Our packing shop receives surface-mount LEDs loose and has to ship them on reels. We need a floor-standing, bowl-fed tape and reel packing machine that one operator can run.

1. **Quantity:** 40 machines a year.
2. **LEDs:** 5.0 x 5.4 x 1.6 mm, supplied in bulk. All must lie lens up with the same polarity. Press on them with no more than 3 N. They are sensitive to static.
3. **Carrier tape:** embossed, to EIA-481, 12 mm wide, pockets at 8 mm pitch. Each pocket must stop within 0.15 mm of the placing point.
4. **Output:** 5,000 LEDs an hour. A feed stoppage of 20 s must not stop packing.
5. **Cover tape:** heat-sealed, 9.3 mm wide, in rolls of up to 240 mm on a 76.2 mm core. Its supplier asks for two seal lines 8 mm apart, 180 °C and at least 70 N in total. The seals must stay clear of the sprocket holes.
6. **Reels:** up to 381 mm diameter with a 13 mm bore, for both empty and filled tape. One operator changes a reel within three minutes.
7. **Checks:** the machine must notice a missing LED, an empty pocket and the end of the tape, and count the LEDs on each reel.
8. **Space:** at most 2,100 mm wide, 1,050 mm deep and 1,650 mm high with doors shut. The tape runs 850 to 1,000 mm above the floor, for standing work.
9. **Mass:** at most 200 kg, for our upper floor.
10. **Supplies:** 220 V, 50 Hz from a 10 A socket; clean dry air at 0.5 to 0.6 MPa.
11. **Safety:** an emergency stop, and opening any access door, must each cut power to drives, heat and air valves.

The designer's answer:

**What the rate and the reels fix**

1. **Cycle.** 5,000 an hour allows 0.72 s for each LED. I design for 100 a minute, or 0.6 s, to leave time for rejects.

2. **Reels outside the table.** Two 381 mm reels above a 920 mm table would leave 920 - 762 = 158 mm for the stations. From placing point to tape drive they need 495 mm. The reels therefore hang on arms at both ends, 1,490 mm between centres. Overall width is 1,490 + 381 = 1,871 mm.

3. **Aluminium table on a steel frame.** The table is 920 x 920 x 15.88 mm and weighs 36 kg. In steel it would weigh 105 kg and take the machine from an estimated 160 kg to about 229 kg. The frame is welded 41.3 mm square tube with a 2.5 mm wall, so the feeders cannot shake its joints loose.

**Bringing each LED to one spot, the right way up**

4. **A queue behind the bowl.** Picking straight from the bowl would stop packing at every gap in the flow. A 270 mm vibrating rail lies between bowl and pick point. A fibre sensor 231 mm from the nest end rests the bowl once the queue reaches it. That holds 231 / 5.4 = 42.8, so 42 whole LEDs, or 30 s at 5,000 an hour.

5. **Sorting by width and by light.** The outlet groove starts 5.8 mm wide, so LEDs lying crosswise reach the sorter without jamming. A fibre reads lens and corner mark, and an air jet blows wrong ones back into the pan. Beyond it the groove narrows to 5.3 mm, which a 5.4 mm side cannot enter.

6. **A fixed nest.** The rail swings 0.1 mm each way, so picking from it would add that error. The first LED slides over a 0.5 mm gap into a hardened steel nest that stands still.

**Carrying an LED 100 mm in a quarter of a second**

7. **Two cams on one shaft.** Separate air cylinders would have to lift, cross and lower in turn, each waiting for a switch. Cams overlap these moves. When crossing starts, the LED is already 2.9 mm above the nest floor, and the groove walls are 2.3 mm high. The price is that a different travel needs new cams.

8. **A lever between cam and slide.** A cam driving the slide directly would need 100 mm of throw. Lever arms of 45 and 130 mm cut this to 100 x 45 / 130 = 35 mm.

9. **Return spring.** Crossing takes 140° of a turn, 0.233 s. Peak acceleration is π² x 0.1 / (2 x 0.233²) = 9.1 m/s². With about 0.6 kg on the slide this takes 5.5 N. The spring gives 12 N at the pick end, where it must start and stop the slide.

10. **Soft nozzle.** The tip gives 0.5 mm on an LED. Spring (1.5 N) and nozzle weight (0.6 N) press with about 2 N. Even at the full 4 mm of give the force is 2.7 N. The tip is antistatic PEEK.

**Stepping, sealing and winding the tape**

11. **Pin wheel.** Stepping by the take-up reel fails because its winding diameter grows from 88 mm towards 381 mm. A wheel with 40 pins at 4 mm pitch moves one pocket in 18°, whatever is on the reel.

12. **Sealer.** Two brass blades, 32 mm long, press each length of seam four times as it passes. A 16 mm cylinder gives 100 N at 0.5 MPa. The 8 N head helps and the lifting spring takes 27 N, which leaves 81 N before friction. Each 0.6 mm edge ends 4.3 mm from the pocket line; the sprocket holes start at 4.75 mm. The spring raises the blades if the air fails.

13. **Slipping take-up.** The gear motor turns at 10 rpm, while an empty hub needs 800 / (π x 88) = 2.9 rpm at 100 pockets a minute. The reel therefore slips between felts under a 22 N spring. Clutch flange and pin slide off an open keyway for a reel change.

14. **Reel shafts.** A 100 N hand push on the cover shaft's tip acts 153 mm from its 7.9 mm neck and gives about 317 MPa. Annealed free-machining stainless would yield, so the three reel shafts are aged 17-4PH.

15. **One contactor.** A switch on each door and the emergency stop act in series, in two channels, on a safety relay. The right door must open first while the left one is bolted, because those bolts are worked from inside. With its bolts held back the left door opens alone, so a switch on the right door only would let the machine run with the left one open. The relay's contactor feeds the heaters, the feeders and the 24 V line for motors and valves.

**Making forty a year**

Forty sets do not repay dies or moulds.

- **Frame:** tube sawn, drilled and welded, then powder coated.
- **Panels and doors:** steel sheet, laser-cut, folded where needed and powder coated. Earth studs are welded on before coating and their flanges masked.
- **Plates, uprights and blocks:** 6061 aluminium, milled and anodised. Most bases, uprights and arms share 10 mm plate.
- **Track, bowl and feed rail:** aluminium, hard anodised against wear by tape and LEDs.
- **Shafts and pins:** turned, many on bright bar whose skin stays as the main diameter.
- **Cams:** 31CrMoV9, milled and then nitrided, which distorts them little.
- **Leaf springs:** laser-cut from tempered strip, edges tumbled against fatigue.
- **Coil bobbins:** sintered nylon powder.

**Bought:** motors, couplings, bearings, size 12 profile rails, cylinder, valves, ejector, heaters, fibre sensors, controller, drives, hinges, latch and feet.

**Order of assembly**

1. Weld and coat the frame. Fit floor, feet, control gear, cable tray and side panels.
2. Bolt on the table, then the doweled track.
3. Add index drive, sealer and cover tape stand.
4. Fit nest and feeders. Peel the shims under the feeders until the grooves line up.
5. Fit the placer, then its hood.
6. Add reel arms, reels and console.
7. Lay wiring and hoses. Close with back panel and doors.

**Check against the brief**

| Need | Verdict |
|---|---|
| 40 a year | Met: no piece needs a die or mould |
| LED orientation | To be tested |
| Press at most 3 N | To be tested: 2.7 N at full give when still, but touching down at full speed adds an impact. Above 3 N, the lift cam must be recut to land more slowly |
| Static | To be tested: hard anodising insulates, so LEDs may charge in the bowl. If they do, it needs a conductive finish or an ioniser |
| Pocket within 0.15 mm | Missed across the tape: the 12.4 mm channel lets 12 mm tape lie 0.2 mm to either side. Along it, to be tested: tension must take up the pins' play |
| 5,000 an hour | To be tested; the cams are timed for 6,000 |
| 20 s feed stoppage | Met with the queue full to its sensor: 30 s |
| Seal force and lines | Lines 8 mm apart once the blades are set. Clearance from the holes missed at worst: 11.7 mm tape can lie 0.5 mm over, and 1.6 mm holes then start at 5.5 - 0.5 - 0.8 = 4.2 mm, inside the blade's edge at 4.3 mm. Force to be tested: 81 N at 0.5 MPa before cylinder friction |
| 180 °C and seal quality | To be tested |
| Cover tape rolls | Met: a 76.1 mm hub between 250 mm discs, 9.4 mm apart |
| Reels of 381 mm, 13 mm bore | Met: 12.7 mm arbors |
| Reel change in three minutes | To be tested with the sealer's guard on; the supply side needs a hex key |
| Missing LED, empty pocket, tape end, count | Sensors fitted; control program to be tested |
| Space | Met: 1,871 x 934 x 1,458 mm, the depth taken over the feet |
| Tape height | Met: 918 mm |
| 200 kg | Estimated 160 kg; to be weighed |
| 10 A socket | Met: 600 W / 220 V = 2.7 A |
| Air at 0.5 to 0.6 MPa | To be tested at 0.5 MPa, where the seal force has least reserve |
| Stop and doors | The stop and each door's switch drop the contactor, but a welded contact would keep its load live, and the mirror contact only bars the next reset. A risk assessment must settle whether a second contactor in series is needed |

Weak spots; those that ask for a change or a check stay open:

- The tape has too much room sideways. The channel must move 0.2 mm forward, and a spring guide must press the tape against its rear wall.
- The pin wheel pulls 495 mm downstream of the placing point, so errors in tape pitch add up and the offset must be trimmed for each tape lot. Pins 1 mm wide and 0.91 mm thick also leave up to √(1.6² - 0.91²) - 1 = 0.32 mm of play, as EIA-481 allows round holes of 1.5 to 1.6 mm. Tape tension has to hold the tape to one side of the pins. It changes as the reels fill and empty, so this must be checked over a whole reel; if tension fails to hold it, the pins must be wider.
- The sealer's heated blocks stand open at 180 °C and can be touched, so protection from burns is missed. A fixed guard must keep fingers from blocks and blades, at the cost of slower threading. Its gaps for both tapes, and a way out for the heater leads, which move 9 mm with the head, have to be worked out so that no finger gets in from any side.
- Incoming mains and the 24 V controls stay live with the doors open. The control gear's terminals lie in holes of at most 4 mm, too small for a finger. The mains inlet's tabs would lie bare, so the mains cable ends in fully insulated push-on sleeves that cover them.
- Grooves, nest and track suit one LED size.

The model below still lacks the guard and the changes to the tape channel, and the second contactor is undecided. These hold up its release.

design.py (build123d, millimetres) builds the pieces and their assembly, and ends with product, the parts list, where each made piece names the folder of its shop programs. Its other words: bodies: what moves as one, the first standing still; joins: how the copies of a body hold; joints: a tree, each at 0 in the pose drawn; stops: copies that meet at the end of a range; followers: pushed along until they touch; springs: their two ends; cables: drawn only; order: each copy with the way it comes from, and how far; show: about six seconds of the product at work; yearly: how many are made in a year; spec: the ratings, loads, sizes and flows of such a product; drives: what moves each axis; tools: tool points with their payload; harnesses: wires and cables with their ends, holds and runs, cut to length. Part 1 of 7:

FILE: design.py
"""Bowl-fed tape and reel machine for 5050 LEDs in 12 mm carrier tape. The tape runs from right to left."""

import math
from collections import namedtuple
from functools import cache

from build123d import *


UP, DOWN, FRONT, BACK, LEFT, RIGHT = (0, 0, 1), (0, 0, -1), (0, -1, 0), (0, 1, 0), (-1, 0, 0), (1, 0, 0)
ORIGIN = [Location()]


def pm(size, middle=0):
    return (middle - size, middle + size)


def facing(way, x=0, y=0, z=0):
    """Places whose z axis points that way, on a grid: each coordinate is one value or several."""
    xs, ys, zs = (v if isinstance(v, (tuple, list)) else (v,) for v in (x, y, z))
    across = (0, 1, 0) if way[0] else (1, 0, 0)
    return [Plane((a, b, c), across, way).location for a in xs for b in ys for c in zs]


def spot(way, x=0, y=0, z=0):
    return facing(way, x, y, z)[0]


def on(frames, places):
    """The places, repeated in one frame or in several."""
    return [frame * place for frame in (frames if isinstance(frames, list) else [frames]) for place in places]


def around(count, places, start=0):
    return on([Rot(0, 0, start + 360 * k / count) for k in range(count)], places)


def row(count, pitch, middle=0):
    return tuple(middle + pitch * (k - (count - 1) / 2) for k in range(count))


def point(place, x=0, y=0, z=0):
    return [round(v, 3) for v in (place * Pos(x, y, z)).position]


def axis(place, way=UP):
    return [round(v, 5) + 0.0 for v in (place * Pos(*way)).position - place.position]


# ---------------------------------------------------------------- standards
PITCH = {3: 0.5, 4: 0.7, 5: 0.8, 6: 1, 8: 1.25, 10: 1.5, 12: 1.75, 16: 2}
CLEARANCE = {3: 3.4, 4: 4.5, 5: 5.5, 6: 6.6, 8: 9, 10: 11}
COUNTERBORE = {3: 6.5, 4: 8, 5: 9.5, 6: 11, 8: 14, 10: 17.5}
CAP_HEAD = {3: (5.5, 2.5), 4: (7, 3), 5: (8.5, 4), 6: (10, 5), 8: (13, 6), 10: (16, 8)}  # ISO 4762: head, key
BUTTON_HEAD = {3: (5.7, 2), 4: (7.6, 2.5), 5: (9.5, 3), 6: (10.5, 4), 8: (14, 5)}  # ISO 7380: head, key
RIVET_NUT = {4: (6, 7, 8), 5: (7, 8, 10), 6: (9, 10, 12), 8: (11, 12.4, 17)}  # hole, small countersunk head, length as set
THIN_SHEET, SHEET, THICK_SHEET = 1.21, 1.52, 1.9
PLATE = 10  # bases, uprights and arms
SHAFT_D, SHAFT_FLAT = 10, 4.5  # the flat's distance from the axis
BEARING_D, BEARING_W, BEARING_RING = 26, 8, 15.1  # 6000
CIRCLIP_D, CIRCLIP_T, CIRCLIP_GROOVE_W = 27.2, 1.2, 1.3  # DIN 472
SEAT_D, JOURNAL_D, SHAFT_END_D = BEARING_D - 0.01, SHAFT_D + 0.01, SHAFT_D - 0.02  # M7 and m5, for bearings of clearance C3; a bearing slides over the shaft's end
BRIGHT_BAR = 12.7  # shafts, arbors and guide pins keep the skin of the stock
DOWEL_GRIP = 0.02  # holes are reamed so much under a pressed dowel, and over a sliding one
ROLLER_BORE, ROLLER_D, ROLLER_W, ROLLER_RING = 4, 13, 5, 6.9  # 624
ROLLER_SEAT_D = ROLLER_BORE + 0.006  # m5
CLIP_GROOVE, CLIP_D, CLIP_T = 3.2, 7, 0.6  # DIN 6799
COLLAR_D, COLLAR_L, COLLAR_SCREW_Z = 22, 11, 7
NEMA_SIDE, NEMA_PILOT, NEMA_HOLES, NEMA_FLANGE = 57, 38.1, pm(23.57), 5  # NEMA 23
MOTOR_SHAFT_D, MOTOR_SHAFT_L = 8, 20
COUPLING_GRIP, DOWEL_DEPTH = 14, 10  # a driven shaft in its coupling, a dowel in its seat
GUIDE_W, GUIDE_H, GUIDE_PITCH = 12, 8, 25  # size 12 miniature profile rail
BLOCK_L, BLOCK_W, BLOCK_TOP, BLOCK_HOLES = 45, 27, 13, pm(10)

# ---------------------------------------------------------------- cabinet
FRAME, FRAME_Z = 900, 90
TUBE, TUBE_WALL, TUBE_R = 41.275, 2.5, 5
TABLE, TABLE_T, TABLE_Z = 920, 15.88, 790
FRAME_TOP = TABLE_Z - TABLE_T
POST_L, POST_XY, MID_Z = FRAME_TOP - FRAME_Z, (FRAME - TUBE) / 2, (FRAME_TOP + FRAME_Z) / 2
OPENING_W, OPENING_H = FRAME - 2 * TUBE, POST_L - 2 * TUBE
LOW_RAIL_Z, TOP_RAIL_Z = FRAME_Z + TUBE / 2, FRAME_TOP - TUBE / 2
CROSS_RAIL_Y = 130
PLUG_T, FOOT_D, FOOT_H = 15.88, 75, 135
TABLE_SCREWS_X = row(3, 390)
VENT_D, VENT_PLACE = 4, facing(BACK, 100, TUBE / 2)  # lets the air out in welding
PANEL_RECESS, PANEL_DEPTH, PANEL_GAP, PANEL_SCREWS_X, PANEL_SCREW_Y = 4, 22, 1, row(3, 300), 13
FLOOR, BACK_PANEL_H = 880, 664
DOOR_Y, DOOR_GAP, DOOR_SPLIT, DOOR_DEPTH, DOOR_SWING = -448, 3, 4, 15, 105
DOOR_W, DOOR_H = (OPENING_W - DOOR_SPLIT) / 2 - DOOR_GAP, OPENING_H - 2 * DOOR_GAP
HINGE_IN, HINGE_BACK, HINGES_Z, HINGE_HOLES = 10, 6, pm(185), pm(14)  # the pivot from the post and from the door's face
LATCH_X, LATCH_W, LATCH_H, LATCH_BODY, LATCH_DEPTH, LATCH_PIVOT_Z, LATCH_CLAMP_Z = 65, 28, 88, (22, 80), 14, -22, 20
CATCH_X, CATCH_W, CATCH_H, CATCH_T = -36, 43, 76, 0.91
STOP_W, STOP_H, STOP_T = 28, 25, 6.35
DOOR_RIB_W, DOOR_RIB_H, DOOR_RIB_L, DOOR_RIB_START = 52, 13, 386, 5  # its start from the pivot
STAY_D, STAY_LUG_W, STAY_EYE_Z, STAY_FRAME_X, STAY_DOOR_X = 2, 20, 12, 150, 200  # the lugs' places from the pivot
SHOOT_D, SHOOT_THROW, SHOOT_TIP, SHOOT_KNOB_Z, SHOOT_CASE_Z = 6, 12, -8, 32, (12, 72)  # from the rail's face
SHOOT_STUD_X, SHOOT_STUD_Z, SHOOT_SLOT = 14.5, 47, 10
WELD_STUD_L, WELD_FLANGE_D, WELD_FLANGE_T, FIXING_LUG_T = 10, 9, 0.7, 3  # large-flange stud
SWITCH_W, SWITCH_H, SWITCH_T, SWITCHES_X, SWITCH_GAP, SWITCH_HOLES = 36, 26, 13, (60, -100), 3, (pm(11), 6)  # right door, left door
FAN_X, FAN_Z, FAN_HOLES = -220, 160, pm(52.5)
MAINS_X, AIR_X, INLET_Z, INLET_CUTOUT, INLET_DEPTH = 280, -300, -230, (28, 47), 60

SIDES = {"front": Rot(0, 0, 0), "left": Rot(0, 0, -90), "right": Rot(0, 0, 90), "back": Rot(0, 0, 180)}
PANELLED = [SIDES["left"], SIDES["right"]]
HANDS = [Pos(0, 0, MID_Z), Pos(0, 0, MID_Z) * Rot(0, 180, 0)]  # left, and turned over for the right
SILL_AND_LINTEL = on(HANDS, [Pos(0, 0, -OPENING_H / 2)])
LOW_RAIL_AT, TOP_RAIL_AT = Pos(0, -POST_XY, LOW_RAIL_Z), Pos(0, -POST_XY, TOP_RAIL_Z)
CROSS_RAILS_AT = facing(UP, 0, CROSS_RAIL_Y, (LOW_RAIL_Z, TOP_RAIL_Z))
FRONT_POSTS_AT = on(HANDS, [Pos(-POST_XY, -POST_XY)])
REAR_POSTS_AT = facing(UP, pm(POST_XY), POST_XY, MID_Z)
CORNERS = facing(UP, pm(POST_XY), pm(POST_XY))
TABLE_AT, FLOOR_AT = Pos(0, 0, TABLE_Z), Pos(0, 0, FRAME_Z - SHEET)
PANELS_AT = on(PANELLED, [Pos(0, PANEL_RECESS - FRAME / 2, MID_Z - PANEL_GAP / 2)])
PANEL_W, PANEL_H = OPENING_W - 2 * PANEL_GAP, OPENING_H - PANEL_GAP
BACK_PANEL_AT = SIDES["back"] * Pos(0, -FRAME / 2 - SHEET, MID_Z)
FAN_AT = BACK_PANEL_AT * spot(BACK, FAN_X, SHEET, FAN_Z)
DOOR_X = (DOOR_W + DOOR_SPLIT) / 2
LEFT_DOOR_AT, RIGHT_DOOR_AT = facing(UP, pm(DOOR_X), DOOR_Y, MID_Z)
HINGES_AT = on(HANDS, facing(UP, HINGE_IN - OPENING_W / 2, DOOR_Y + HINGE_BACK, HINGES_Z))
LATCH_AT = Pos(LATCH_X, DOOR_Y, MID_Z)
LATCH_PIVOT_AT = LATCH_AT * spot(BACK, z=LATCH_PIVOT_Z)
TONGUE_T, TONGUE_W, TONGUE_Y = 4.76, 22, DOOR_DEPTH + 0.2
LATCH_CLAMP_AT = LATCH_AT * Pos(0, SHEET, LATCH_CLAMP_Z)
STOPS_AT = on(Pos(0, DOOR_Y + DOOR_DEPTH + STOP_T / 2), SILL_AND_LINTEL)
DOOR_RIBS_AT = on(HINGES_AT, [Pos(DOOR_RIB_START + DOOR_RIB_L / 2, SHEET - HINGE_BACK)])
FRAME_LUGS_AT = facing(DOWN, pm(OPENING_W / 2 - HINGE_IN - STAY_FRAME_X), -POST_XY, FRAME_TOP - TUBE)
DOOR_LUGS_AT = facing(BACK, pm(OPENING_W / 2 - HINGE_IN - STAY_DOOR_X), DOOR_Y + 2 * SHEET, MID_Z + HINGES_Z[1])
SHOOTS_AT = on(Pos(CATCH_X, -POST_XY), SILL_AND_LINTEL)  # where each bolt enters its rail
SHOOT_BASE_Y = DOOR_Y + SHEET + POST_XY
SHOOT_STUDS = facing(BACK, pm(SHOOT_STUD_X), SHOOT_BASE_Y, SHOOT_STUD_Z)
ACTUATORS_AT = facing(BACK, SWITCHES_X, DOOR_Y + SHEET, MID_Z + (DOOR_H - SWITCH_H) / 2 - 4)
DOOR_SWITCHES_AT = facing(DOWN, SWITCHES_X, DOOR_Y + SHEET + SWITCH_T + SWITCH_GAP + SWITCH_H / 2, FRAME_TOP - TUBE)
DOOR_STUDS_AT = on(SHOOTS_AT, SHOOT_STUDS) + on(ACTUATORS_AT, facing(UP, *SWITCH_HOLES))
MAINS_INLET_AT, AIR_INLET_AT = on(BACK_PANEL_AT, facing(FRONT, (MAINS_X, AIR_X), 0, INLET_Z))

# ---------------------------------------------------------------- control gear
GEAR_PLATE_W, GEAR_PLATE_H, GEAR_PLATE_LIP = 720, 664, 20
DIN_W, DIN_H, DIN_L, DIN_ROWS = 35, 7.5, 600, (187.5, -17.5, -200)  # EN 60715 rail 35 x 7.5
DUCT_W, DUCT_H, DUCT_WALL, DUCT_PITCH, DUCT_ROWS = 40, 60, 1.5, 20, (85, -120, -290)  # one under each rail
RISING_DUCT_X, RISING_DUCT_Y, RISING_DUCT_L = -324, -95, 430
MANIFOLD_X, DOOR_TERMINALS_X, PLATE_EARTH = 260, -109, (160, -235)
TERMINAL_PITCH, TERMINAL_TIER, TERMINAL_Z = 5, 9, 32
BOARD_W, BOARD_H, BOARD_T, BOARD_X, BOARD_LIFT = 100, 76, 1.6, -50, 20
BOARD_HOLES = facing(UP, pm(BOARD_W / 2 - 5), pm(BOARD_H / 2 - 6))
BOARD_PLUGS = {  # x, the upper (1) or lower edge, and the net of each pin
    "J1": (-28, 1, ["+24V_LOAD", "TAKEUP"]),
    "J2": (-2, 1, ["+24V_SENSE", "REED", "0V"]),
    "J3": (24, 1, ["+24V_SENSE", "HOME", "0V", "+24V_SENSE", "VACUUM", "0V"]),
    "J4": (-28, -1, ["+24V_LOAD", "SEAL", "EJECTOR", "JET"]),
    "J5": (-6, -1, ["+24V_SAFE", "0V", "+24V"]),
    "J6": (22, -1, ["Y_JET", "Y_EJECTOR", "Y_SEAL", "Y_TAKEUP", "X_VACUUM", "X_HOME", "X_REED"]),
}
TRAY_W, TRAY_Y, TRAY_LIP, TRAY_DROP = 100, -25, 12, 20
TRAY_Z = FRAME_TOP - TUBE - TRAY_DROP
GEAR_PLATE_AT = spot(FRONT, 0, CROSS_RAIL_Y - TUBE / 2, MID_Z)
GEAR_FACE = GEAR_PLATE_AT * Pos(0, 0, THICK_SHEET)
DUCTS_AT, RISING_DUCT_AT = on(GEAR_FACE, facing(UP, y=DUCT_ROWS)), GEAR_FACE * Pos(RISING_DUCT_X, RISING_DUCT_Y) * Rot(0, 0, 90)
REGULATOR_AT = GEAR_FACE * Pos(328, -182)
REGULATOR_IN, REGULATOR_OUT = REGULATOR_PORTS = [spot(LEFT, -20, 20, 34), spot(RIGHT, 20, 20, 34)]
MANIFOLD_AT = GEAR_FACE * Pos(MANIFOLD_X, DIN_ROWS[0], DIN_H)
MANIFOLD_OUTLETS = facing(BACK, row(4, 16), 37, 11)  # seal down, seal up, ejector, jet
MANIFOLD_IN, MANIFOLD_PLUG = spot(RIGHT, 47, 0, 11), spot(FRONT, 0, -45, 30)
BOARD_AT = GEAR_FACE * Pos(BOARD_X, DIN_ROWS[0], BOARD_LIFT)
SPACERS_AT = on(BOARD_AT * Pos(0, 0, -BOARD_LIFT), BOARD_HOLES)
TRAY_AT = Pos(0, TRAY_Y, TRAY_Z)
PLATE_GROMMETS = {"console": (RISING_DUCT_X, 175), "bowl": (190, 290), "mains": (-280, -254), "air": (268, -162)}

# size: width, height, depth; top, bottom: the terminals along each edge; xs: the tag and place of each copy; front: what its face carries
Gear = namedtuple("Gear", "bought size top bottom grams rail xs front", defaults=[""])


def distributor(what, ways, rail, xs):
    names = [str(way + 1) for way in range(ways)]
    return Gear(f"{what}, {ways} linked terminals 2.5 mm2", (TERMINAL_PITCH * ways / 2 + 4, 48, 42), " ".join(names[::2]), " ".join(names[1::2]), 5 * ways, rail, xs)


CONTROL_GEAR = {
    "Mains terminals": Gear("three feed-through terminals 4 mm2", (22, 44, 54), "L N PE", "1 2 3", 45, 2, {"X1": -280}),
    "Isolator": Gear("switch-disconnector, 2-pole, 230 V 20 A", (36, 80, 70), "1 3", "2 4", 160, 2, {"Q1": -240}, "toggle"),
    "Main breaker": Gear("residual-current breaker, 230 V C10 30 mA", (36, 80, 70), "1 3", "2 4", 210, 2, {"F1": -200}, "toggle"),
    "Line block": distributor("distribution block", 4, 2, {"L": -160}),
    "Branch breaker": Gear("circuit breaker, 230 V C4", (18, 80, 70), "1", "2", 110, 2, dict(zip(("F2", "F3", "F4", "F5"), row(4, 20, -90))), "toggle"),
    "Contactor": Gear("contactor, 3-pole 9 A with mirror contact, coil 24 V with diode", (45, 77, 86), "1 3 5 21 A1", "2 4 6 22 A2", 350, 2, {"K1": -20}),
    "Neutral block": distributor("blue distribution block", 6, 2, {"N": 40}),
    "Earth block": distributor("green-yellow distribution block", 10, 2, {"PE": 80}),
    "Power supply": Gear("power supply 230 V to 24 V 240 W", (63, 125, 113), "P1 P2 M1 M2", "L N PE", 1000, 1, {"G1": -260}, "vents"),
    "Heater relay": Gear("solid-state relay 230 V 5 A, input 24 V", (22.5, 100, 100), "2 A1 A2", "1", 200, 1, {"V1": -200, "V2": -160}, "vents"),
    "Safety relay": Gear("safety relay 24 V, two channels", (22.5, 99, 112), "A1 S11 S21 S33 13", "A2 S12 S22 S34 14", 180, 1, {"K2": -120}),
    "Controller": Gear("PLC 24 V, 12 inputs, 10 transistor outputs, two pulse trains, two RS-485 ports", (65, 90, 83),
                       "X0 X1 X2 X3 X4 X5 X6 X7 X8 X9 X10 X11 S Y0 Y1 Y2 Y3 Y4 Y5 Y6 Y7 Y8 Y9", "P M A1 B1 A2 B2", 350, 1, {"A1": -20}, "display"),
    "Control block": distributor("red distribution block", 16, 1, {"+24V": 80}),
    "Return block": distributor("blue distribution block", 24, 1, {"0V": 160}),
    "Drive block": distributor("red distribution block", 4, 1, {"+24V_SAFE": 220}),
    "Stepper driver": Gear("stepper driver 24 V 3 A with encoder input", (34, 118, 76), "A+ A- B+ B- EA+ EA- EB+ EB- 5V EG", "P M PUL DIR COM", 280, 0, {"A2": -280, "A3": 200}, "vents"),
    "Heater terminals": Gear("six feed-through terminals 2.5 mm2", (34, 48, 42), "1 2 3 4 5 6", "L1 N1 PE1 L2 N2 PE2", 60, 0, {"X2": -240}),
    "Door terminals": Gear("two triple-level terminals 1.5 mm2", (12, 64, 58), "1 2 3 4 5 6", "7 8 9 10 11 12", 35, 0, {"X3": DOOR_TERMINALS_X}),
    "Temperature controller": Gear("PID controller 24 V, type K input, with over-temperature cut-out", (45, 90, 85), "K+ K-", "P M O+ O- C NC A B", 160, 0, {"A6": -200, "A7": -140}, "display"),
    "Fibre amplifier": Gear("fibre sensor amplifier 24 V", (10, 70, 45), "F", "P M Q", 30, 0, dict(zip(("B1", "B2", "B3", "B4", "B5", "B6"), row(6, 10.5, 33))), "display"),
    "Feeder controller": Gear("variable-frequency feeder controller 230 V 1.5 A", (50, 125, 100), "U V E", "L N PE RUN COM", 550, 0, {"A4": 100, "A5": 157}, "display knob"),
}

# ---------------------------------------------------------------- track, for EIA-481 tape 12 wide at 8 pitch
TAPE_Y, LEDGE_Z = -180, 918.2  # the pockets' line; the ledges that carry the tape's flanges
TAPE_W, TAPE_T, HOLE_PITCH, POCKET_PITCH, HOLE_LINE, HOLE_EDGE = 12, 0.3, 4, 8, 5.5, 1.75
CHANNEL_W, POCKET_GAP, COVER_W = 12.4, 6.6, 9.3
CHANNEL_Y = HOLE_LINE + HOLE_EDGE - TAPE_W / 2
LED_W, LED_L, LED_H, LED_Z = 5, 5.4, 1.6, 916.7  # LED_Z: the floor of pocket, nest and rail
RISER_W, RISER_L, RISER_H, RISER_Y, RISERS_X = 60, 140, 75, -190, row(3, 280, -25)
TRACK_L, TRACK_W, TRACK_H, TRACK_X = 700, 100, 55, -60
TRACK_Z = TABLE_Z + RISER_H
TRACK_TOP = TRACK_Z + TRACK_H
RAIL_FIXING_Y, RAIL_SCREW_X, RAIL_DOWEL_X, RAIL_DOWEL_D = pm(28, TAPE_Y - RISER_Y), -12, 14, 6
RAMP_L, RAMP_H, GUIDE_L, GUIDE_GROOVE_Z = 10, 3, 26, (-0.8, 2)  # the ledges fall toward each reel, the cover guide's groove toward the sealer
RECESS_W, STRIP_L, STRIP_X, STRIP_GAP, STRIP_SCREW_Y = 32, 416, 80, 3.5, 11
NOZZLE_X, SEAL_X, INDEX_X, COVER_GUIDE_X = 128, -245, -367, -186
TRACK_SENSORS_X = (NOZZLE_X - 6 * POCKET_PITCH, 200)  # empty pocket, end of tape
STRIPPER_T, SENSOR_BAR_T = 5, 6

RISERS_AT = facing(UP, RISERS_X, RISER_Y, TABLE_Z)
TRACK_AT = Pos(TRACK_X, TAPE_Y, TRACK_Z)
STRIP_AT = Pos(STRIP_X, TAPE_Y, TRACK_TOP - THIN_SHEET / 2)
STRIPPER_AT, COVER_GUIDE_AT = facing(UP, (SEAL_X, COVER_GUIDE_X), TAPE_Y, TRACK_TOP)
SENSOR_BARS_AT = facing(UP, TRACK_SENSORS_X, TAPE_Y, TRACK_Z - SENSOR_BAR_T)
RAIL_DOWELS = on(RISERS_AT[::2], facing(DOWN, RAIL_DOWEL_X, RAIL_FIXING_Y, RISER_H))

# ---------------------------------------------------------------- index drive
BASE_TOP = TABLE_Z + PLATE
PINS, PIN_W, PIN_H, PIN_DISC_T = 40, 1, 1.4, 0.91
PITCH_R = PINS * HOLE_PITCH / (2 * math.pi)
INDEX_Z = LEDGE_Z + TAPE_T / 2 + PITCH_R
INDEX_H = INDEX_Z - BASE_TOP
UPRIGHT_W, UPRIGHT_H, FRONT_UPRIGHT_H = 60, 175, 160
FRONT_UPRIGHT_Y, REAR_UPRIGHT_Y, MOTOR_UPRIGHT_Y = -255, -95, -25  # front faces
INDEX_BASE_L, INDEX_FOOT_L = 90, 35
WHEEL_D, WHEEL_W, WHEEL_BOSS_D, WHEEL_L, WHEEL_SPIGOT, WHEEL_SCREW_Z, WHEEL_FLAT = 50, 9.5, 24, 20, 20, 15, 5.8
INDEX_COUPLING = (32, 40)

FRONT_UPRIGHT_AT, REAR_UPRIGHT_AT, MOTOR_UPRIGHT_AT = facing(UP, INDEX_X, (FRONT_UPRIGHT_Y, REAR_UPRIGHT_Y, MOTOR_UPRIGHT_Y), BASE_TOP)
INDEX_BASE_AT = Pos(INDEX_X, (REAR_UPRIGHT_Y + MOTOR_UPRIGHT_Y + PLATE) / 2, TABLE_Z)
INDEX_FOOT_AT = Pos(INDEX_X, FRONT_UPRIGHT_Y - 4, TABLE_Z)
INDEX_BEARINGS_AT = facing(BACK, INDEX_X, (REAR_UPRIGHT_Y, FRONT_UPRIGHT_Y), INDEX_Z)
INDEX_SHAFT_AT, INDEX_SHAFT_L = INDEX_BEARINGS_AT[1] * Rot(0, 0, 180), 205
INDEX_COLLARS_AT = [spot(FRONT, INDEX_X, REAR_UPRIGHT_Y, INDEX_Z), spot(BACK, INDEX_X, REAR_UPRIGHT_Y + BEARING_W, INDEX_Z) * Rot(0, 0, 180)]
WHEEL_AT = spot(FRONT, INDEX_X, TAPE_Y + HOLE_LINE - PIN_DISC_T / 2, INDEX_Z)
INDEX_MOTOR_AT = spot(FRONT, INDEX_X, MOTOR_UPRIGHT_Y + PLATE, INDEX_Z)
INDEX_MOTOR_L, PLACER_MOTOR_L = 76, 56

# ---------------------------------------------------------------- sealer
SEAL_W, SEAL_POST_Y, SEAL_POST_T, SEAL_TOP_Z, SEAL_TOP_L = 60, -120, 15, 1042, 100
SEAL_STROKE, SEAL_LINE, BLADE_L, BLADE_TIP = 9, 4, 32, 0.6  # each length of seam is pressed four times
BLADE_Z = LEDGE_Z + TAPE_T + 0.05 + SEAL_STROKE
HEATER_Z, HEATER_H, HEATER_Y, HEATER_BORE_Y, HEATER_SCREW_Y = 976, 22, (1, 19), 6.5, 14
HEATER_D, HEATER_L, BLADE_FLANGE, INSULATOR_T = 6, 60, 5, 10
BLADE_PLAY, BLADE_LIP_T, BLADE_LIP_H = 0.6, 4, 8  # a set screw in its lip draws each blade sideways, 0.1 for a fifth of a turn
BLADE_LIP_Y = HEATER_Y[1] + BLADE_PLAY + BLADE_LIP_T
BRACKET_Z, BRACKET_LEG, BRACKET_H = HEATER_Z + HEATER_H + INSULATOR_T + PLATE / 2, 12, 40
CYLINDER_Y, CYLINDER_SIDE, CYLINDER_H, CYLINDER_BORE, CYLINDER_HOLES = -170, 29, 32, 16, pm(10)
SEAL_RAIL_L, SEAL_RAIL_Z, JOINT_H = 95, 992, 22
LIFT_SPRING_X, LIFT_SPRING_SEAT, SPRING_DOWEL_D = 21, 8, 5
CYLINDER_PORTS = facing(BACK, 0, CYLINDER_SIDE / 2, (8, 27))  # M5
FLOW_VALVE_PORT, REED_LEAD = spot(RIGHT, 18, 0, 9), spot(UP, CYLINDER_SIDE / 2 - 1.5, 0, CYLINDER_H)

SEAL_BASE_AT, SEAL_POST_AT, SEAL_TOP_AT = facing(UP, SEAL_X, SEAL_POST_Y, (TABLE_Z, BASE_TOP, SEAL_TOP_Z))
SEAL_RAIL_AT, SEAL_BLOCK_AT = on(facing(FRONT, SEAL_X, SEAL_POST_Y, (SEAL_RAIL_Z, BRACKET_Z)), [Rot(0, 0, 90)])
BRACKET_Y = SEAL_POST_Y - BLOCK_TOP
BRACKET_AT = Pos(SEAL_X, BRACKET_Y, BRACKET_Z)
INSULATOR_AT = Pos(SEAL_X, TAPE_Y, HEATER_Z + HEATER_H)
HEATERS_AT = on(Pos(SEAL_X, TAPE_Y, HEATER_Z), around(2, ORIGIN))
CARTRIDGES_AT, THERMOCOUPLES_AT = (facing(RIGHT, SEAL_X + SEAL_W / 2 + out, pm(-y, TAPE_Y), HEATER_Z + HEATER_H / 2) for y, out in ((HEATER_BORE_Y, 2), (HEATER_SCREW_Y, 0)))
CYLINDER_AT, JOINT_AT = facing(UP, SEAL_X, CYLINDER_Y, (SEAL_TOP_Z + PLATE, BRACKET_Z + PLATE / 2))
LIFT_SPRING_AT = Pos(SEAL_X + LIFT_SPRING_X, BRACKET_Y - BRACKET_LEG / 2, TRACK_TOP)
LIFT_SPRING_L = BRACKET_Z - BRACKET_H / 2 + LIFT_SPRING_SEAT - TRACK_TOP

# ---------------------------------------------------------------- reels: z points to the front, from a reel's back face
REEL_D, REEL_BORE, REEL_HUB_D, REEL_X, REEL_Z = 381, 13.1, 88, 745, 850  # EIA-481 reel, bore 13 +0.5 -0.2
REEL_W = CHANNEL_W + 2 * SHEET
WINDOW_R, WINDOW_APEX, WINDOW_ANGLE, WINDOW_FILLET = 155, 44, 66, 8
TAKEUP_TURN, SUPPLY_TURN = 38, 77
ARBOR_D, ARBOR_L, FLANGE_SEAT_D = BRIGHT_BAR, 42, 11  # EIA-481 reel arbor
KNOB_THREAD, CLUTCH_PIN_D, CLUTCH_PIN_L, KEYWAY_FLOOR, COVER_STUD_L = 12, 4, 24, 4.2, 16
FELT_D, FELT_T, BACK_FLANGE_D, BACK_FLANGE_T = 60, 1, 64, 6
CLAMP_D, CLAMP_L, CLAMP_SCREW_Z, SPRING_POCKET = 90, 22, 12, 6
KNOB_D, KNOB_L, KNOB_Z, LOCK_RING_D, LOCK_RING_L = 62, 20, 34, 34, 12
SHOULDER_Z, SPINDLE_BEARINGS_Z = -FELT_T - BACK_FLANGE_T, (-17, -30)
NOSE_Z = SPINDLE_BEARINGS_Z[0] + BEARING_W
TAKEUP_TIP, SUPPLY_TIP, COVER_TIP = 155, 232, 142
TAKEUP_TAIL, SUPPLY_TAIL = -56, -43
TAKEUP_LINK_Z, SUPPLY_LINK_Z = -73, -22  # front faces
ARM_H, PIVOT_X, SUPPLY_RISE = 40, 647, 11
ARM_L = PIVOT_X - FRAME / 2 - PLATE
END_PLATE_W, END_PLATE_SCREWS = 64, pm(21)
HOUSING_D, HOUSING_FLANGE_D, HOUSING_FLANGE_T = 44, 66, 8
HOUSING_WINDOW, HOUSING_WINDOW_PLACE = (12, 50, 5, 21), spot(BACK, 0, HOUSING_FLANGE_D / 2, 16)  # open through the flange, for the keys of the collar and both coupling hubs
GEAR_MOTOR_D, GEAR_MOTOR_L, GEAR_MOTOR_PILOT, GEAR_MOTOR_PCD = 42, 70, 25, 35
SMALL_COUPLING = (25, 30)
PLUNGER_R = 26

REEL_Y = TAPE_Y + CHANNEL_Y + REEL_W / 2
TAKEUP_AT, SUPPLY_AT = SPINDLES_AT = facing(FRONT, pm(REEL_X), REEL_Y, REEL_Z)
REELS_AT = [TAKEUP_AT * Rot(0, 0, TAKEUP_TURN), SUPPLY_AT * Rot(0, 0, SUPPLY_TURN)]
TAKEUP_PIVOT = (REEL_X - PIVOT_X, TOP_RAIL_Z - REEL_Z)
SUPPLY_PIVOT = (PIVOT_X - REEL_X, TOP_RAIL_Z + SUPPLY_RISE - REEL_Z)
TAKEUP_LINK_L, SUPPLY_LINK_L = math.hypot(*TAKEUP_PIVOT), math.hypot(*SUPPLY_PIVOT)
TAKEUP_LINK_AT = TAKEUP_AT * Plane((0, 0, TAKEUP_LINK_Z), TAKEUP_PIVOT).location
SUPPLY_LINK_AT = SUPPLY_AT * Plane((0, 0, SUPPLY_LINK_Z), SUPPLY_PIVOT).location
TAKEUP_ARM_AT = spot(FRONT, -FRAME / 2 - PLATE, REEL_Y - TAKEUP_LINK_Z, TOP_RAIL_Z) * Rot(0, 0, 180)
SUPPLY_ARM_AT = spot(FRONT, FRAME / 2 + PLATE, REEL_Y - SUPPLY_LINK_Z, TOP_RAIL_Z)
END_PLATES_AT = on([TAKEUP_ARM_AT, SUPPLY_ARM_AT], facing(RIGHT, -PLATE, 0, PLATE / 2))
HOUSING_AT, GEAR_MOTOR_AT = on(TAKEUP_AT, facing(UP, z=(TAKEUP_LINK_Z, TAKEUP_LINK_Z - PLATE)))
SPINDLE_COLLARS_AT = on(SPINDLES_AT, [Pos(0, 0, SPINDLE_BEARINGS_Z[1]) * Rot(0, 180, 0)])
SUPPLY_CIRCLIPS_AT = on(SUPPLY_AT, [spot(UP, z=SPINDLE_BEARINGS_Z[0] - CIRCLIP_T), spot(DOWN, z=SPINDLE_BEARINGS_Z[1] + BEARING_W + CIRCLIP_T)])

# ---------------------------------------------------------------- cover tape stand
STAND_X, STAND_Y, STAND_W, STAND_T, STAND_H, STAND_BASE_L = -90, -55, 120, 12, 250, 60
COVER_REEL_X, COVER_REEL_Z, COVER_REEL_D, COVER_DISC_T, COVER_CORE = -315, 1285, 250, 3.04, 76.2  # 3 inch core
COVER_HUB_W, COVER_ROLL_D = COVER_W + 0.1, 240
COVER_REEL_W = COVER_HUB_W + 2 * COVER_DISC_T
COVER_ARM_ANGLE, COVER_ARM_L, COVER_ARM_W, COVER_ARM_SCREWS = 48, 370, 45, (328, 358)
UPPER_PIN = (212, 0)  # along and across the arm
MIDDLE_PIN, LOWER_PIN, PIN_END_Y = (-53, 1033), (-82, 940), -187
RODS_X, LAY_ROD_Z, GUIDE_ROD_Z, LAY_ROD_D, GUIDE_ROD_D, RODS_Y = -146, 926, 946, 9.525, 14.287, (-300, -75)  # bright bar
ROD_BRACKET_W, ROD_BRACKET_L, GRIP_W, GRIP_L, GRIP_H = 24, 55, 36, 35, 48

STAND_BASE_AT, STAND_AT = facing(UP, STAND_X, STAND_Y, (TABLE_Z, BASE_TOP))
COVER_REEL_AT = spot(FRONT, COVER_REEL_X, TAPE_Y + COVER_REEL_W / 2, COVER_REEL_Z)
COVER_ARM_AT = spot(FRONT, COVER_REEL_X, STAND_Y + STAND_T, COVER_REEL_Z) * Rot(0, 0, -COVER_ARM_ANGLE)
UPPER_PIN_AT = COVER_ARM_AT * Pos(*UPPER_PIN)
MIDDLE_PIN_AT, LOWER_PIN_AT = (spot(FRONT, x, STAND_Y, z) for x, z in (MIDDLE_PIN, LOWER_PIN))
RODS_Z = (LAY_ROD_Z + GUIDE_ROD_Z) / 2
RODS = ((LAY_ROD_D, LAY_ROD_Z - RODS_Z), (GUIDE_ROD_D, GUIDE_ROD_Z - RODS_Z))
ROD_BRACKET_AT, GRIP_AT = facing(UP, RODS_X, (STAND_Y, RODS_Y[0]), RODS_Z)
CLAMPS_AT = [TAKEUP_AT * Pos(0, 0, REEL_W + FELT_T), COVER_REEL_AT * Pos(0, 0, COVER_REEL_W + FELT_T)]
CLUTCH_PIN = spot(FRONT, 0, -KEYWAY_FLOOR - 0.3, CLAMP_SCREW_Z)
SUPPLY_CLAMP_AT = SUPPLY_AT * Pos(0, 0, REEL_W)
CLUTCH_SPRING_Z = (CLAMP_L - SPRING_POCKET, KNOB_Z + SPRING_POCKET)

# ---------------------------------------------------------------- placer: from the cam's axis, on the back plate's inner face
TRAVERSE, LIFT, NOZZLE_OFFSET = 100, 20, 18
TRAVERSE_TIMING, LIFT_TIMING = (20, 160), (5, 60)  # degrees of the cam shaft from the pick
PICK_Y = TAPE_Y + TRAVERSE
CROSS_T, BAR_T, BAR_W, BAR_L = 6, 10, 14, 167
BAR_X = -2 * BLOCK_TOP - CROSS_T
PLACER_X, PLACER_Y, PLACER_Z = NOZZLE_X - BAR_X + BAR_T / 2, TAPE_Y + TRAVERSE / 2 - NOZZLE_OFFSET, 1192
HOOD_Y, HOOD_Z, HOOD_DEPTH, HOOD_R, HOOD_WALL = (-152, 123), (-122, 91), 55, 22, THICK_SHEET
HOOD_SCREW_IN, HOOD_SCREWS_Z, HOOD_LUG_T = 7, pm(54), 6.35
HOOD_SCREWS_Y = (HOOD_Y[0] + HOOD_SCREW_IN, HOOD_Y[1] - HOOD_SCREW_IN)
CAM_T, CAM_SPACER, TRAVERSE_CAM_X, KEY, KEY_L, KEY_FLOOR = 6, 8, -7, 3, 18, 3.2  # DIN 6885 key
HUB_BORE, HUB_KEYWAY = SHAFT_D + 0.02, (KEY + 0.02, KEY_FLOOR + KEY + 0.2)  # the keyway's width, and its floor from the axis
LIFT_CAM_X = TRAVERSE_CAM_X - CAM_SPACER - CAM_T
LEVER_T, LEVER_W, LEVER_X, STUD_D, STUD_SEAT, BUSH_D, BUSH_L, LEVER_PIN_D = 4.76, 16, -12.6, 8, 2, 12, 18, 6
TRAVERSE_PIVOT, TRAVERSE_ARMS, LIFT_PIVOT, LIFT_ARM = (54, 50), (45, 130), (-100, 54), 100
SLIDE_Z, TRAVERSE_RAIL_Y, TRAVERSE_RAIL_L, LIFT_RAIL_Z = -99, -36, 170, -114
PAD_Y, PAD_W, PAD_T = TRAVERSE_PIVOT[0] + ROLLER_D / 2, 8, 6
RUNNER, RUNNER_L, RUNNER_Z = 10, TRAVERSE + 14, LIFT_PIVOT[1] + (ROLLER_D - LIFT) / 2
ANCHOR_D, ANCHOR_THREAD, FIXED_ANCHOR_Y, SLIDE_ANCHOR_Y, TRAVERSE_SPRING_X, LOWERING_SPRING_X = 6, 6, -132, 40, -47, -37
HEAD_BLOCK_T, HEAD_BLOCK_H, HEAD_BLOCK_Y, LANTERN_L, SHAFT_HOLE_D, CAM_SHAFT_TAIL = 40, 70, (-35, 105), 52, 16, 26
LANTERN_WINDOW, LANTERN_WINDOW_PLACE = (20, 32, 5, 14), spot(FRONT, 0, -NEMA_SIDE / 2, LANTERN_L / 2)  # for the coupling's key
COLUMN_Y, COLUMN_W, COLUMN_T = -45, 100, 15
RIB_Y, RIB_L, RIB_H = 30, 40, 250
HOLDER_H, HOLDER_W, CAP_H, STEM_D, STEM_L, TIP_D, TIP_L, NOZZLE_GIVE, NOZZLE_SPRING_L = 22, 16, 17, 6, 55, 9.525, 30.2, 4, 23  # the tip gives 0.5 on an LED
STEM_THREAD_L, STEM_BORE, STEM_WIDE_BORE = 7, 2, (2.5, 22)

PLACER_AT = Pos(PLACER_X, PLACER_Y, PLACER_Z)
HEAD_BLOCK_AT = PLACER_AT * Pos(PLATE, 0)
HOOD_CORNER = spot(LEFT, 0, HOOD_Y[0] + HOOD_R, HOOD_Z[1] - HOOD_R) * Rot(0, 0, 180)
PLACER_AXIS = PLACER_AT * spot(RIGHT)
HEAD_CIRCLIPS_AT = on(PLACER_AXIS, [spot(DOWN, z=PLATE + BEARING_W + CIRCLIP_T), spot(UP, z=PLATE + HEAD_BLOCK_T - BEARING_W - CIRCLIP_T)])
LANTERN_AT = PLACER_AXIS * Pos(0, 0, PLATE + HEAD_BLOCK_T)
PLACER_MOTOR_AT = LANTERN_AT * Pos(0, 0, LANTERN_L) * Rot(0, 180, 0)
COLUMN_X = PLACER_X + PLATE + HEAD_BLOCK_T
COLUMN_BASE_AT, COLUMN_AT = facing(UP, COLUMN_X, COLUMN_Y, (TABLE_Z, BASE_TOP))
RIB_AT = COLUMN_AT * Pos(COLUMN_T, RIB_Y)
TRAVERSE_CAM_AT, CAM_SPACER_AT, LIFT_CAM_AT = on(PLACER_AXIS, facing(UP, z=(TRAVERSE_CAM_X, LIFT_CAM_X + CAM_T, LIFT_CAM_X)))
KEY_PLACE = spot(BACK, 0, KEY_FLOOR, CAM_T + CAM_SPACER / 2)
TRAVERSE_RAIL_AT, TRAVERSE_BLOCK_AT = on(PLACER_AT, facing(LEFT, 0, (TRAVERSE_RAIL_Y, TRAVERSE_RAIL_Y + TRAVERSE / 2), SLIDE_Z))
CROSS_AT = PLACER_AT * Pos(-BLOCK_TOP, TRAVERSE / 2, SLIDE_Z)
PAD_AT = CROSS_AT * Pos(-CROSS_T, PAD_Y)
BAR_AT = PLACER_AT * Pos(BAR_X, TRAVERSE / 2)
RUNNER_AT = BAR_AT * Pos(0, 0, RUNNER_Z)
LIFT_RAIL_AT, LIFT_BLOCK_AT = on(on(BAR_AT, facing(RIGHT, z=(LIFT_RAIL_Z, SLIDE_Z))), [Rot(0, 0, 90)])
FIXED_ANCHOR, SLIDE_ANCHOR, RUNNER_ANCHOR = spot(LEFT, 0, FIXED_ANCHOR_Y, SLIDE_Z), spot(LEFT, -CROSS_T, SLIDE_ANCHOR_Y), spot(LEFT, 0, SLIDE_ANCHOR_Y, RUNNER / 2)
TRAVERSE_SPRING_AT = PLACER_AT * spot(BACK, TRAVERSE_SPRING_X, FIXED_ANCHOR_Y + ANCHOR_D / 2, SLIDE_Z)
TRAVERSE_SPRING_L = TRAVERSE / 2 + SLIDE_ANCHOR_Y - FIXED_ANCHOR_Y - ANCHOR_D
LOWERING_SPRING_AT = PLACER_AT * Pos(LOWERING_SPRING_X, TRAVERSE / 2 + SLIDE_ANCHOR_Y, SLIDE_Z + ANCHOR_D / 2)
LOWERING_SPRING_L = RUNNER_Z + RUNNER / 2 - SLIDE_Z - ANCHOR_D
HOLDER_AT = Pos(NOZZLE_X, PICK_Y, PLACER_Z - BAR_L - HOLDER_H)
EJECTOR_AT = COLUMN_AT * spot(RIGHT, COLUMN_T, 12, RIB_H + 22) * Rot(0, 0, -90)
EJECTOR_VACUUM, EJECTOR_AIR, EJECTOR_LEAD = spot(BACK, 0, 45, 9), spot(RIGHT, 27, -12, 9), spot(RIGHT, 17, -26, 9)
CAP_PORT = spot(BACK, 0, 8, 11.5)
NOZZLE_BODY_ENDS = [spot(DOWN, z=-STEM_L), spot(UP, z=-NOZZLE_GIVE)]
HOME_SENSOR = spot(RIGHT, 0, 0, -55)
STOP_PIN_D, STOP_PIN_L, STOP_PIN_OUT = 4, 20, 11  # they keep the carriages on their rails
TRAVERSE_STOPS = facing(LEFT, 0, pm((TRAVERSE + BLOCK_L + STOP_PIN_D) / 2 + 0.5, TRAVERSE_RAIL_Y), SLIDE_Z - 10)
LIFT_STOP = spot(RIGHT, z=LIFT_RAIL_Z + SEAL_RAIL_L / 2 + 3)


def ramp(angle, timing):
    """Harmonic rise from 0 to 1."""
    share = min(1, max(0, (angle - timing[0]) / (timing[1] - timing[0])))
    return (1 - math.cos(math.pi * share)) / 2


def traverse_lever(angle):
    """Where the lever stands at this angle of the cam shaft."""
    crossed = TRAVERSE * ramp(180 - abs(180 - angle % 360), TRAVERSE_TIMING)
    return Pos(*TRAVERSE_PIVOT) * Rot(0, 0, math.degrees(math.asin((TRAVERSE / 2 - crossed) / TRAVERSE_ARMS[1])) - 90)


def lift_lever(angle):
    lifted = LIFT * ramp(90 - abs(90 - angle % 180), LIFT_TIMING)
    return Pos(*LIFT_PIVOT) * Rot(0, 0, math.degrees(math.asin((lifted - LIFT / 2) / LIFT_ARM)))


TRAVERSE_PIVOT_AT, LIFT_PIVOT_AT = PIVOTS_AT = on(PLACER_AXIS, [traverse_lever(0), lift_lever(0)])
ROLLERS_X = (TRAVERSE_CAM_X + 0.5, 0.5 - BLOCK_TOP - CROSS_T - PAD_T, LIFT_CAM_X + 0.5, BAR_X + 4)  # on traverse cam, push pad, lift cam and runner
PINS_AT = on(TRAVERSE_PIVOT_AT, facing(UP, TRAVERSE_ARMS)) + 2 * [LIFT_PIVOT_AT * Pos(LIFT_ARM, 0)]
ROLLERS_AT = [pin * Pos(0, 0, x) for pin, x in zip(PINS_AT, ROLLERS_X)]

# ---------------------------------------------------------------- nest and feeders
NEST_Z, NEST_H, NEST_W, NEST_STAND_Y, NEST_STAND_T = 905, 14, 34, -10.5, 15
NEST_FIBRE, SIGHT_HOLE = spot(FRONT, 0, -20, LED_Z - NEST_Z + LED_H / 2), (1.5, 19)
SENSOR_POST, SENSOR_POST_D, SENSOR_POST_L, PICK_CHECK_Z = (22, -11), 7.938, 75, 931
FEED_GAP, GROOVE_W = 0.5, LED_W + 0.3
SORTING_W, FUNNEL_L = LED_L + 0.4, 22  # as far as the jet, the groove passes LEDs that lie crosswise too
MOUNT_D, MOUNT_H, FEEDER_BASE_T, FEEDER_TOP_T, FEEDER_TOP_Z = 20, 15, 29, 20, 896
SHIM_T = 1  # peeled from 2 until the groove steps down 0.1 from outlet to rail, and lies level with the nest
LEAF_W, LEAF_ENDS, LEAF_LEAN, LEAF_HOLES_X, LEAF_HOLE_IN, LEAF_CLAMP_T = 24, (13, 92), 20, pm(6), 8, 4.76
LEAF_HOLES_Z = (LEAF_ENDS[0] + LEAF_HOLE_IN, LEAF_ENDS[1] - LEAF_HOLE_IN)
CORE_W, CORE_H, CORE_STACK, CORE_LEG, MAGNET_FOOT_T, MAGNET_LUGS, ARMATURE_T = 60, 29.5, 24, 18, 3.04, pm(37), 7.94  # they leave an air gap of 0.5
BOBBIN_PLAY, BOBBIN_WALL, BOBBIN_H, COIL_BUILD, COIL_WRAP = 0.25, 1, 19.5, 9, 0.6
BOWL_SWING, RAIL_SWING = 0.1, 0.1  # degrees and mm each way at 100 Hz, as set for LEDs
DRIVE_R, LEAF_R, MOUNT_R, SKIRT_H = 95, 80, 70, 84
BOWL_BASE, BOWL_CARRIER = (2 * DRIVE_R, FEEDER_BASE_T), (2 * DRIVE_R - 3, FEEDER_TOP_T)
BOWL_Y, BOWL_R, BOWL_H, BOWL_INNER_R = 290, 100, 64, 70
SPIRAL_R, SPIRAL_STEP, SPIRAL_TURNS, SPIRAL_RISE, SPIRAL_END, SPIRAL_START_R, RIM_GATE_W, RIM_GATE_L = 75, 11, 2, 57, 305, 9.525, 12.7, 60
PAN_R, PAN_FLOOR, PAN_APRON, PAN_LOW, PAN_HIGH, PAN_LOW_ARC, CONE_H = 138, 6, 28, 22, 60, (200, 112), 14
OUTER_TRACK_R, OUTER_TRACK_START, OUTER_TRACK_LIP, OUTER_TRACK_SHIFT = 113, -45, 3, 5
OUTLET_L, OUTLET_SEAT, OUTLET_X, OUTLET_FOOT, OUTLET_H, OUTLET_ARC = 96, 20, (-5, 11), 9, 16.8, (209, 15)
SORTER_Y, SORTER_L, SORTER_H, JET_Y, JET_X, JET_D, REJECT_L = -22, 50, 10, -47, 7, 1.2, 12
TUNNEL_W, TUNNEL_H, TUNNEL_ANGLE, GATE_T, GATE_H, GATE_SLANT = 16, 6, 297, 8, 12.7, -50
LINEAR_Y, LINEAR_W, LINEAR_LEAVES, LINEAR_RAIL_W, LINEAR_RAIL_H = 35, 50, 75, 20, 12.7
QUEUE_FIBRE, QUEUE_THREAD_L = spot(DOWN, 0, 120) * Rot(0, 0, 180), 6  # looks up into the groove, and rests the bowl while the rail is full

NEST_BASE_AT, NEST_STAND_AT, NEST_AT = facing(UP, NOZZLE_X, PICK_Y, (TABLE_Z, BASE_TOP, NEST_Z))
SENSOR_POST_AT = NEST_AT * Pos(*SENSOR_POST, NEST_H)
SENSOR_CLAMP_AT = SENSOR_POST_AT * Pos(0, 0, PICK_CHECK_Z - NEST_Z - NEST_H)
FEEDER_Z = TABLE_Z + SHIM_T + MOUNT_H
FEEDER_RISE = FEEDER_TOP_Z - FEEDER_TOP_T - FEEDER_Z
BOWL_AT = Pos(NOZZLE_X + OUTER_TRACK_R, BOWL_Y, FEEDER_TOP_Z)
SPIRAL_AT, OUTLET_AT = on(BOWL_AT, facing(UP, (0, -OUTER_TRACK_R), 0, PAN_FLOOR))
SORTER_AT = OUTLET_AT * Pos(0, 0, OUTLET_H)
JET = spot(LEFT, 0, JET_Y, OUTLET_H - 1.2)
SORTER_FIBRE, SORTER_PORT = facing(UP, (-1, JET_X + 1), JET_Y, SORTER_H)
RIM_GATE = Rot(0, 0, SPIRAL_END) * Pos(SPIRAL_R + SPIRAL_STEP * SPIRAL_TURNS + 0.3 - RIM_GATE_W / 2, 0, SPIRAL_RISE - 0.5)
GATE_PLACE = Rot(0, 0, TUNNEL_ANGLE) * Pos(BOWL_R, TUNNEL_W / 2) * Rot(0, 0, GATE_SLANT)
GATE_AT = SPIRAL_AT * GATE_PLACE
BOWL_BASE_AT = Pos(NOZZLE_X + OUTER_TRACK_R, BOWL_Y, FEEDER_Z) * Rot(0, 0, -30)
LINEAR_BASE_AT = Pos(NOZZLE_X, LINEAR_Y, FEEDER_Z) * Rot(0, 0, 180)  # its +y is the way of feeding
FEEDER_BASES_AT = [BOWL_BASE_AT, LINEAR_BASE_AT]
BOWL_TOP_AT, LINEAR_TOP_AT = on(FEEDER_BASES_AT, [Pos(0, 0, FEEDER_RISE)])
LEAN = Pos(0, 0, 1) * Rot(LEAF_LEAN, 0, 0)
BOWL_LEAVES_AT = on(BOWL_BASE_AT, around(3, [Pos(LEAF_R, 15) * LEAN]))
LINEAR_LEAVES_AT = on(LINEAR_BASE_AT, [Pos(0, LINEAR_LEAVES) * LEAN, Pos(0, -LINEAR_LEAVES) * LEAN * Rot(0, 0, 180)])
BOWL_MOUNTS, LINEAR_MOUNTS = around(3, facing(DOWN, MOUNT_R), 60), facing(DOWN, pm(15), pm(50))
MOUNTS_AT = on(BOWL_BASE_AT, BOWL_MOUNTS) + on(LINEAR_BASE_AT, LINEAR_MOUNTS)
LINEAR_MAGNET_Y, LEAD_HOLE_D, BOWL_LEAD_HOLE, LINEAR_LEAD_HOLE, MAGNET_LEAD = -20, 11, spot(DOWN, 0, 52), spot(DOWN, 0, 29), spot(BACK, 15, 19 + COIL_WRAP, 22) * Rot(0, 0, 90)
MAGNETS_AT = [BOWL_BASE_AT * Pos(0, 0, FEEDER_BASE_T), LINEAR_BASE_AT * Pos(0, LINEAR_MAGNET_Y, FEEDER_BASE_T)]
ARMATURES_AT = on(MAGNETS_AT, [Pos(0, 0, FEEDER_RISE - FEEDER_BASE_T - ARMATURE_T)])
CORES_AT, BOBBINS_AT = (on(MAGNETS_AT, [Pos(0, 0, MAGNET_FOOT_T + z)]) for z in (0, CORE_LEG / 2))
LINEAR_COVERS_AT = on(LINEAR_BASE_AT, facing(UP, pm((LINEAR_W + THIN_SHEET) / 2)))
CARRIER_AT, LINEAR_RAIL_AT = facing(UP, NOZZLE_X, LINEAR_Y, (FEEDER_TOP_Z, FEEDER_TOP_Z + PLATE))
LINEAR_RAIL_Y = (PICK_Y + 3 + FEED_GAP - LINEAR_Y, BOWL_Y - OUTLET_L - FEED_GAP - LINEAR_Y)
RAIL_STRIP_AT = LINEAR_RAIL_AT * Pos(0, 0, LINEAR_RAIL_H)

# ---------------------------------------------------------------- console
CONSOLE_X, CONSOLE_Y, CONSOLE_Z, CONSOLE_W, CONSOLE_H, CONSOLE_D, CONSOLE_LIP = -92, 200, 1372, 205, 172, 82, 16
SCREEN_X, SCREEN_Z, SCREEN_W, SCREEN_H, SCREEN_CUTOUT, SCREEN_HOLES = -22, 14, 104, 88, (84, 72), (pm(47), pm(39))

BUTTONS_X, BUTTONS_Z, BUTTON_D = 68, row(4, -40, 5), 16  # start, halt, emergency stop, reset
ROCKER_Y, ROCKER_Z, ROCKER_CUTOUT = 53, -60, (22, 30)
MAST_D, MAST_WALL, MAST_FLANGE, MAST_FLANGE_T, MAST_HOLES, MAST_BORE = 38.1, 2, 64, 6.35, pm(24), 30

CONSOLE_AT = Pos(CONSOLE_X, CONSOLE_Y, CONSOLE_Z)
CONSOLE_BACK_AT = CONSOLE_AT * Pos(0, CONSOLE_D)
SCREEN_AT = CONSOLE_AT * spot(FRONT, SCREEN_X, 0, SCREEN_Z)
BUTTONS_AT = on(CONSOLE_AT, facing(FRONT, BUTTONS_X, 0, BUTTONS_Z))
ROCKER_AT = CONSOLE_AT * spot(LEFT, -CONSOLE_W / 2, ROCKER_Y, ROCKER_Z)
MAST_Y, MAST_TOP = CONSOLE_Y + CONSOLE_D / 2, CONSOLE_Z - CONSOLE_H / 2
MAST_FLANGES_AT = facing(UP, CONSOLE_X, MAST_Y, (TABLE_Z, MAST_TOP - MAST_FLANGE_T))

# ---------------------------------------------------------------- cable ways
GROMMET_D = 24
GROMMETS = {"index": (-282, 92), "sealer": (-195, -40), "track": (85, -95), "nest": (180, -95), "placer": (295, -60), "sorter": (62, 72),
            "bowl": tuple((BOWL_BASE_AT * BOWL_LEAD_HOLE).position)[:2], "rail": tuple((LINEAR_BASE_AT * LINEAR_LEAD_HOLE).position)[:2]}
BUSHING_D, BUSHING_Y = 10, -60
BUSHINGS_AT = [spot(way, way[0] * TUBE / 2 - POST_XY, BUSHING_Y, TOP_RAIL_Z) for way in (LEFT, RIGHT)]
TIE_MOUNT, TIE_MOUNT_H, EARTH_LUG_T, LOCK_WASHER_T, FEEDER_EARTH = 19, 5, 1, 0.6, (-14, 11, FEEDER_BASE_T)
EARTH_GRIP, EARTH_FLANGE_T = LOCK_WASHER_T + EARTH_LUG_T, 2


def lying(face, way, x, y, z):
    """A place on a face, with its x axis the way that a cable runs."""
    return Plane((x, y, z), way, face).location
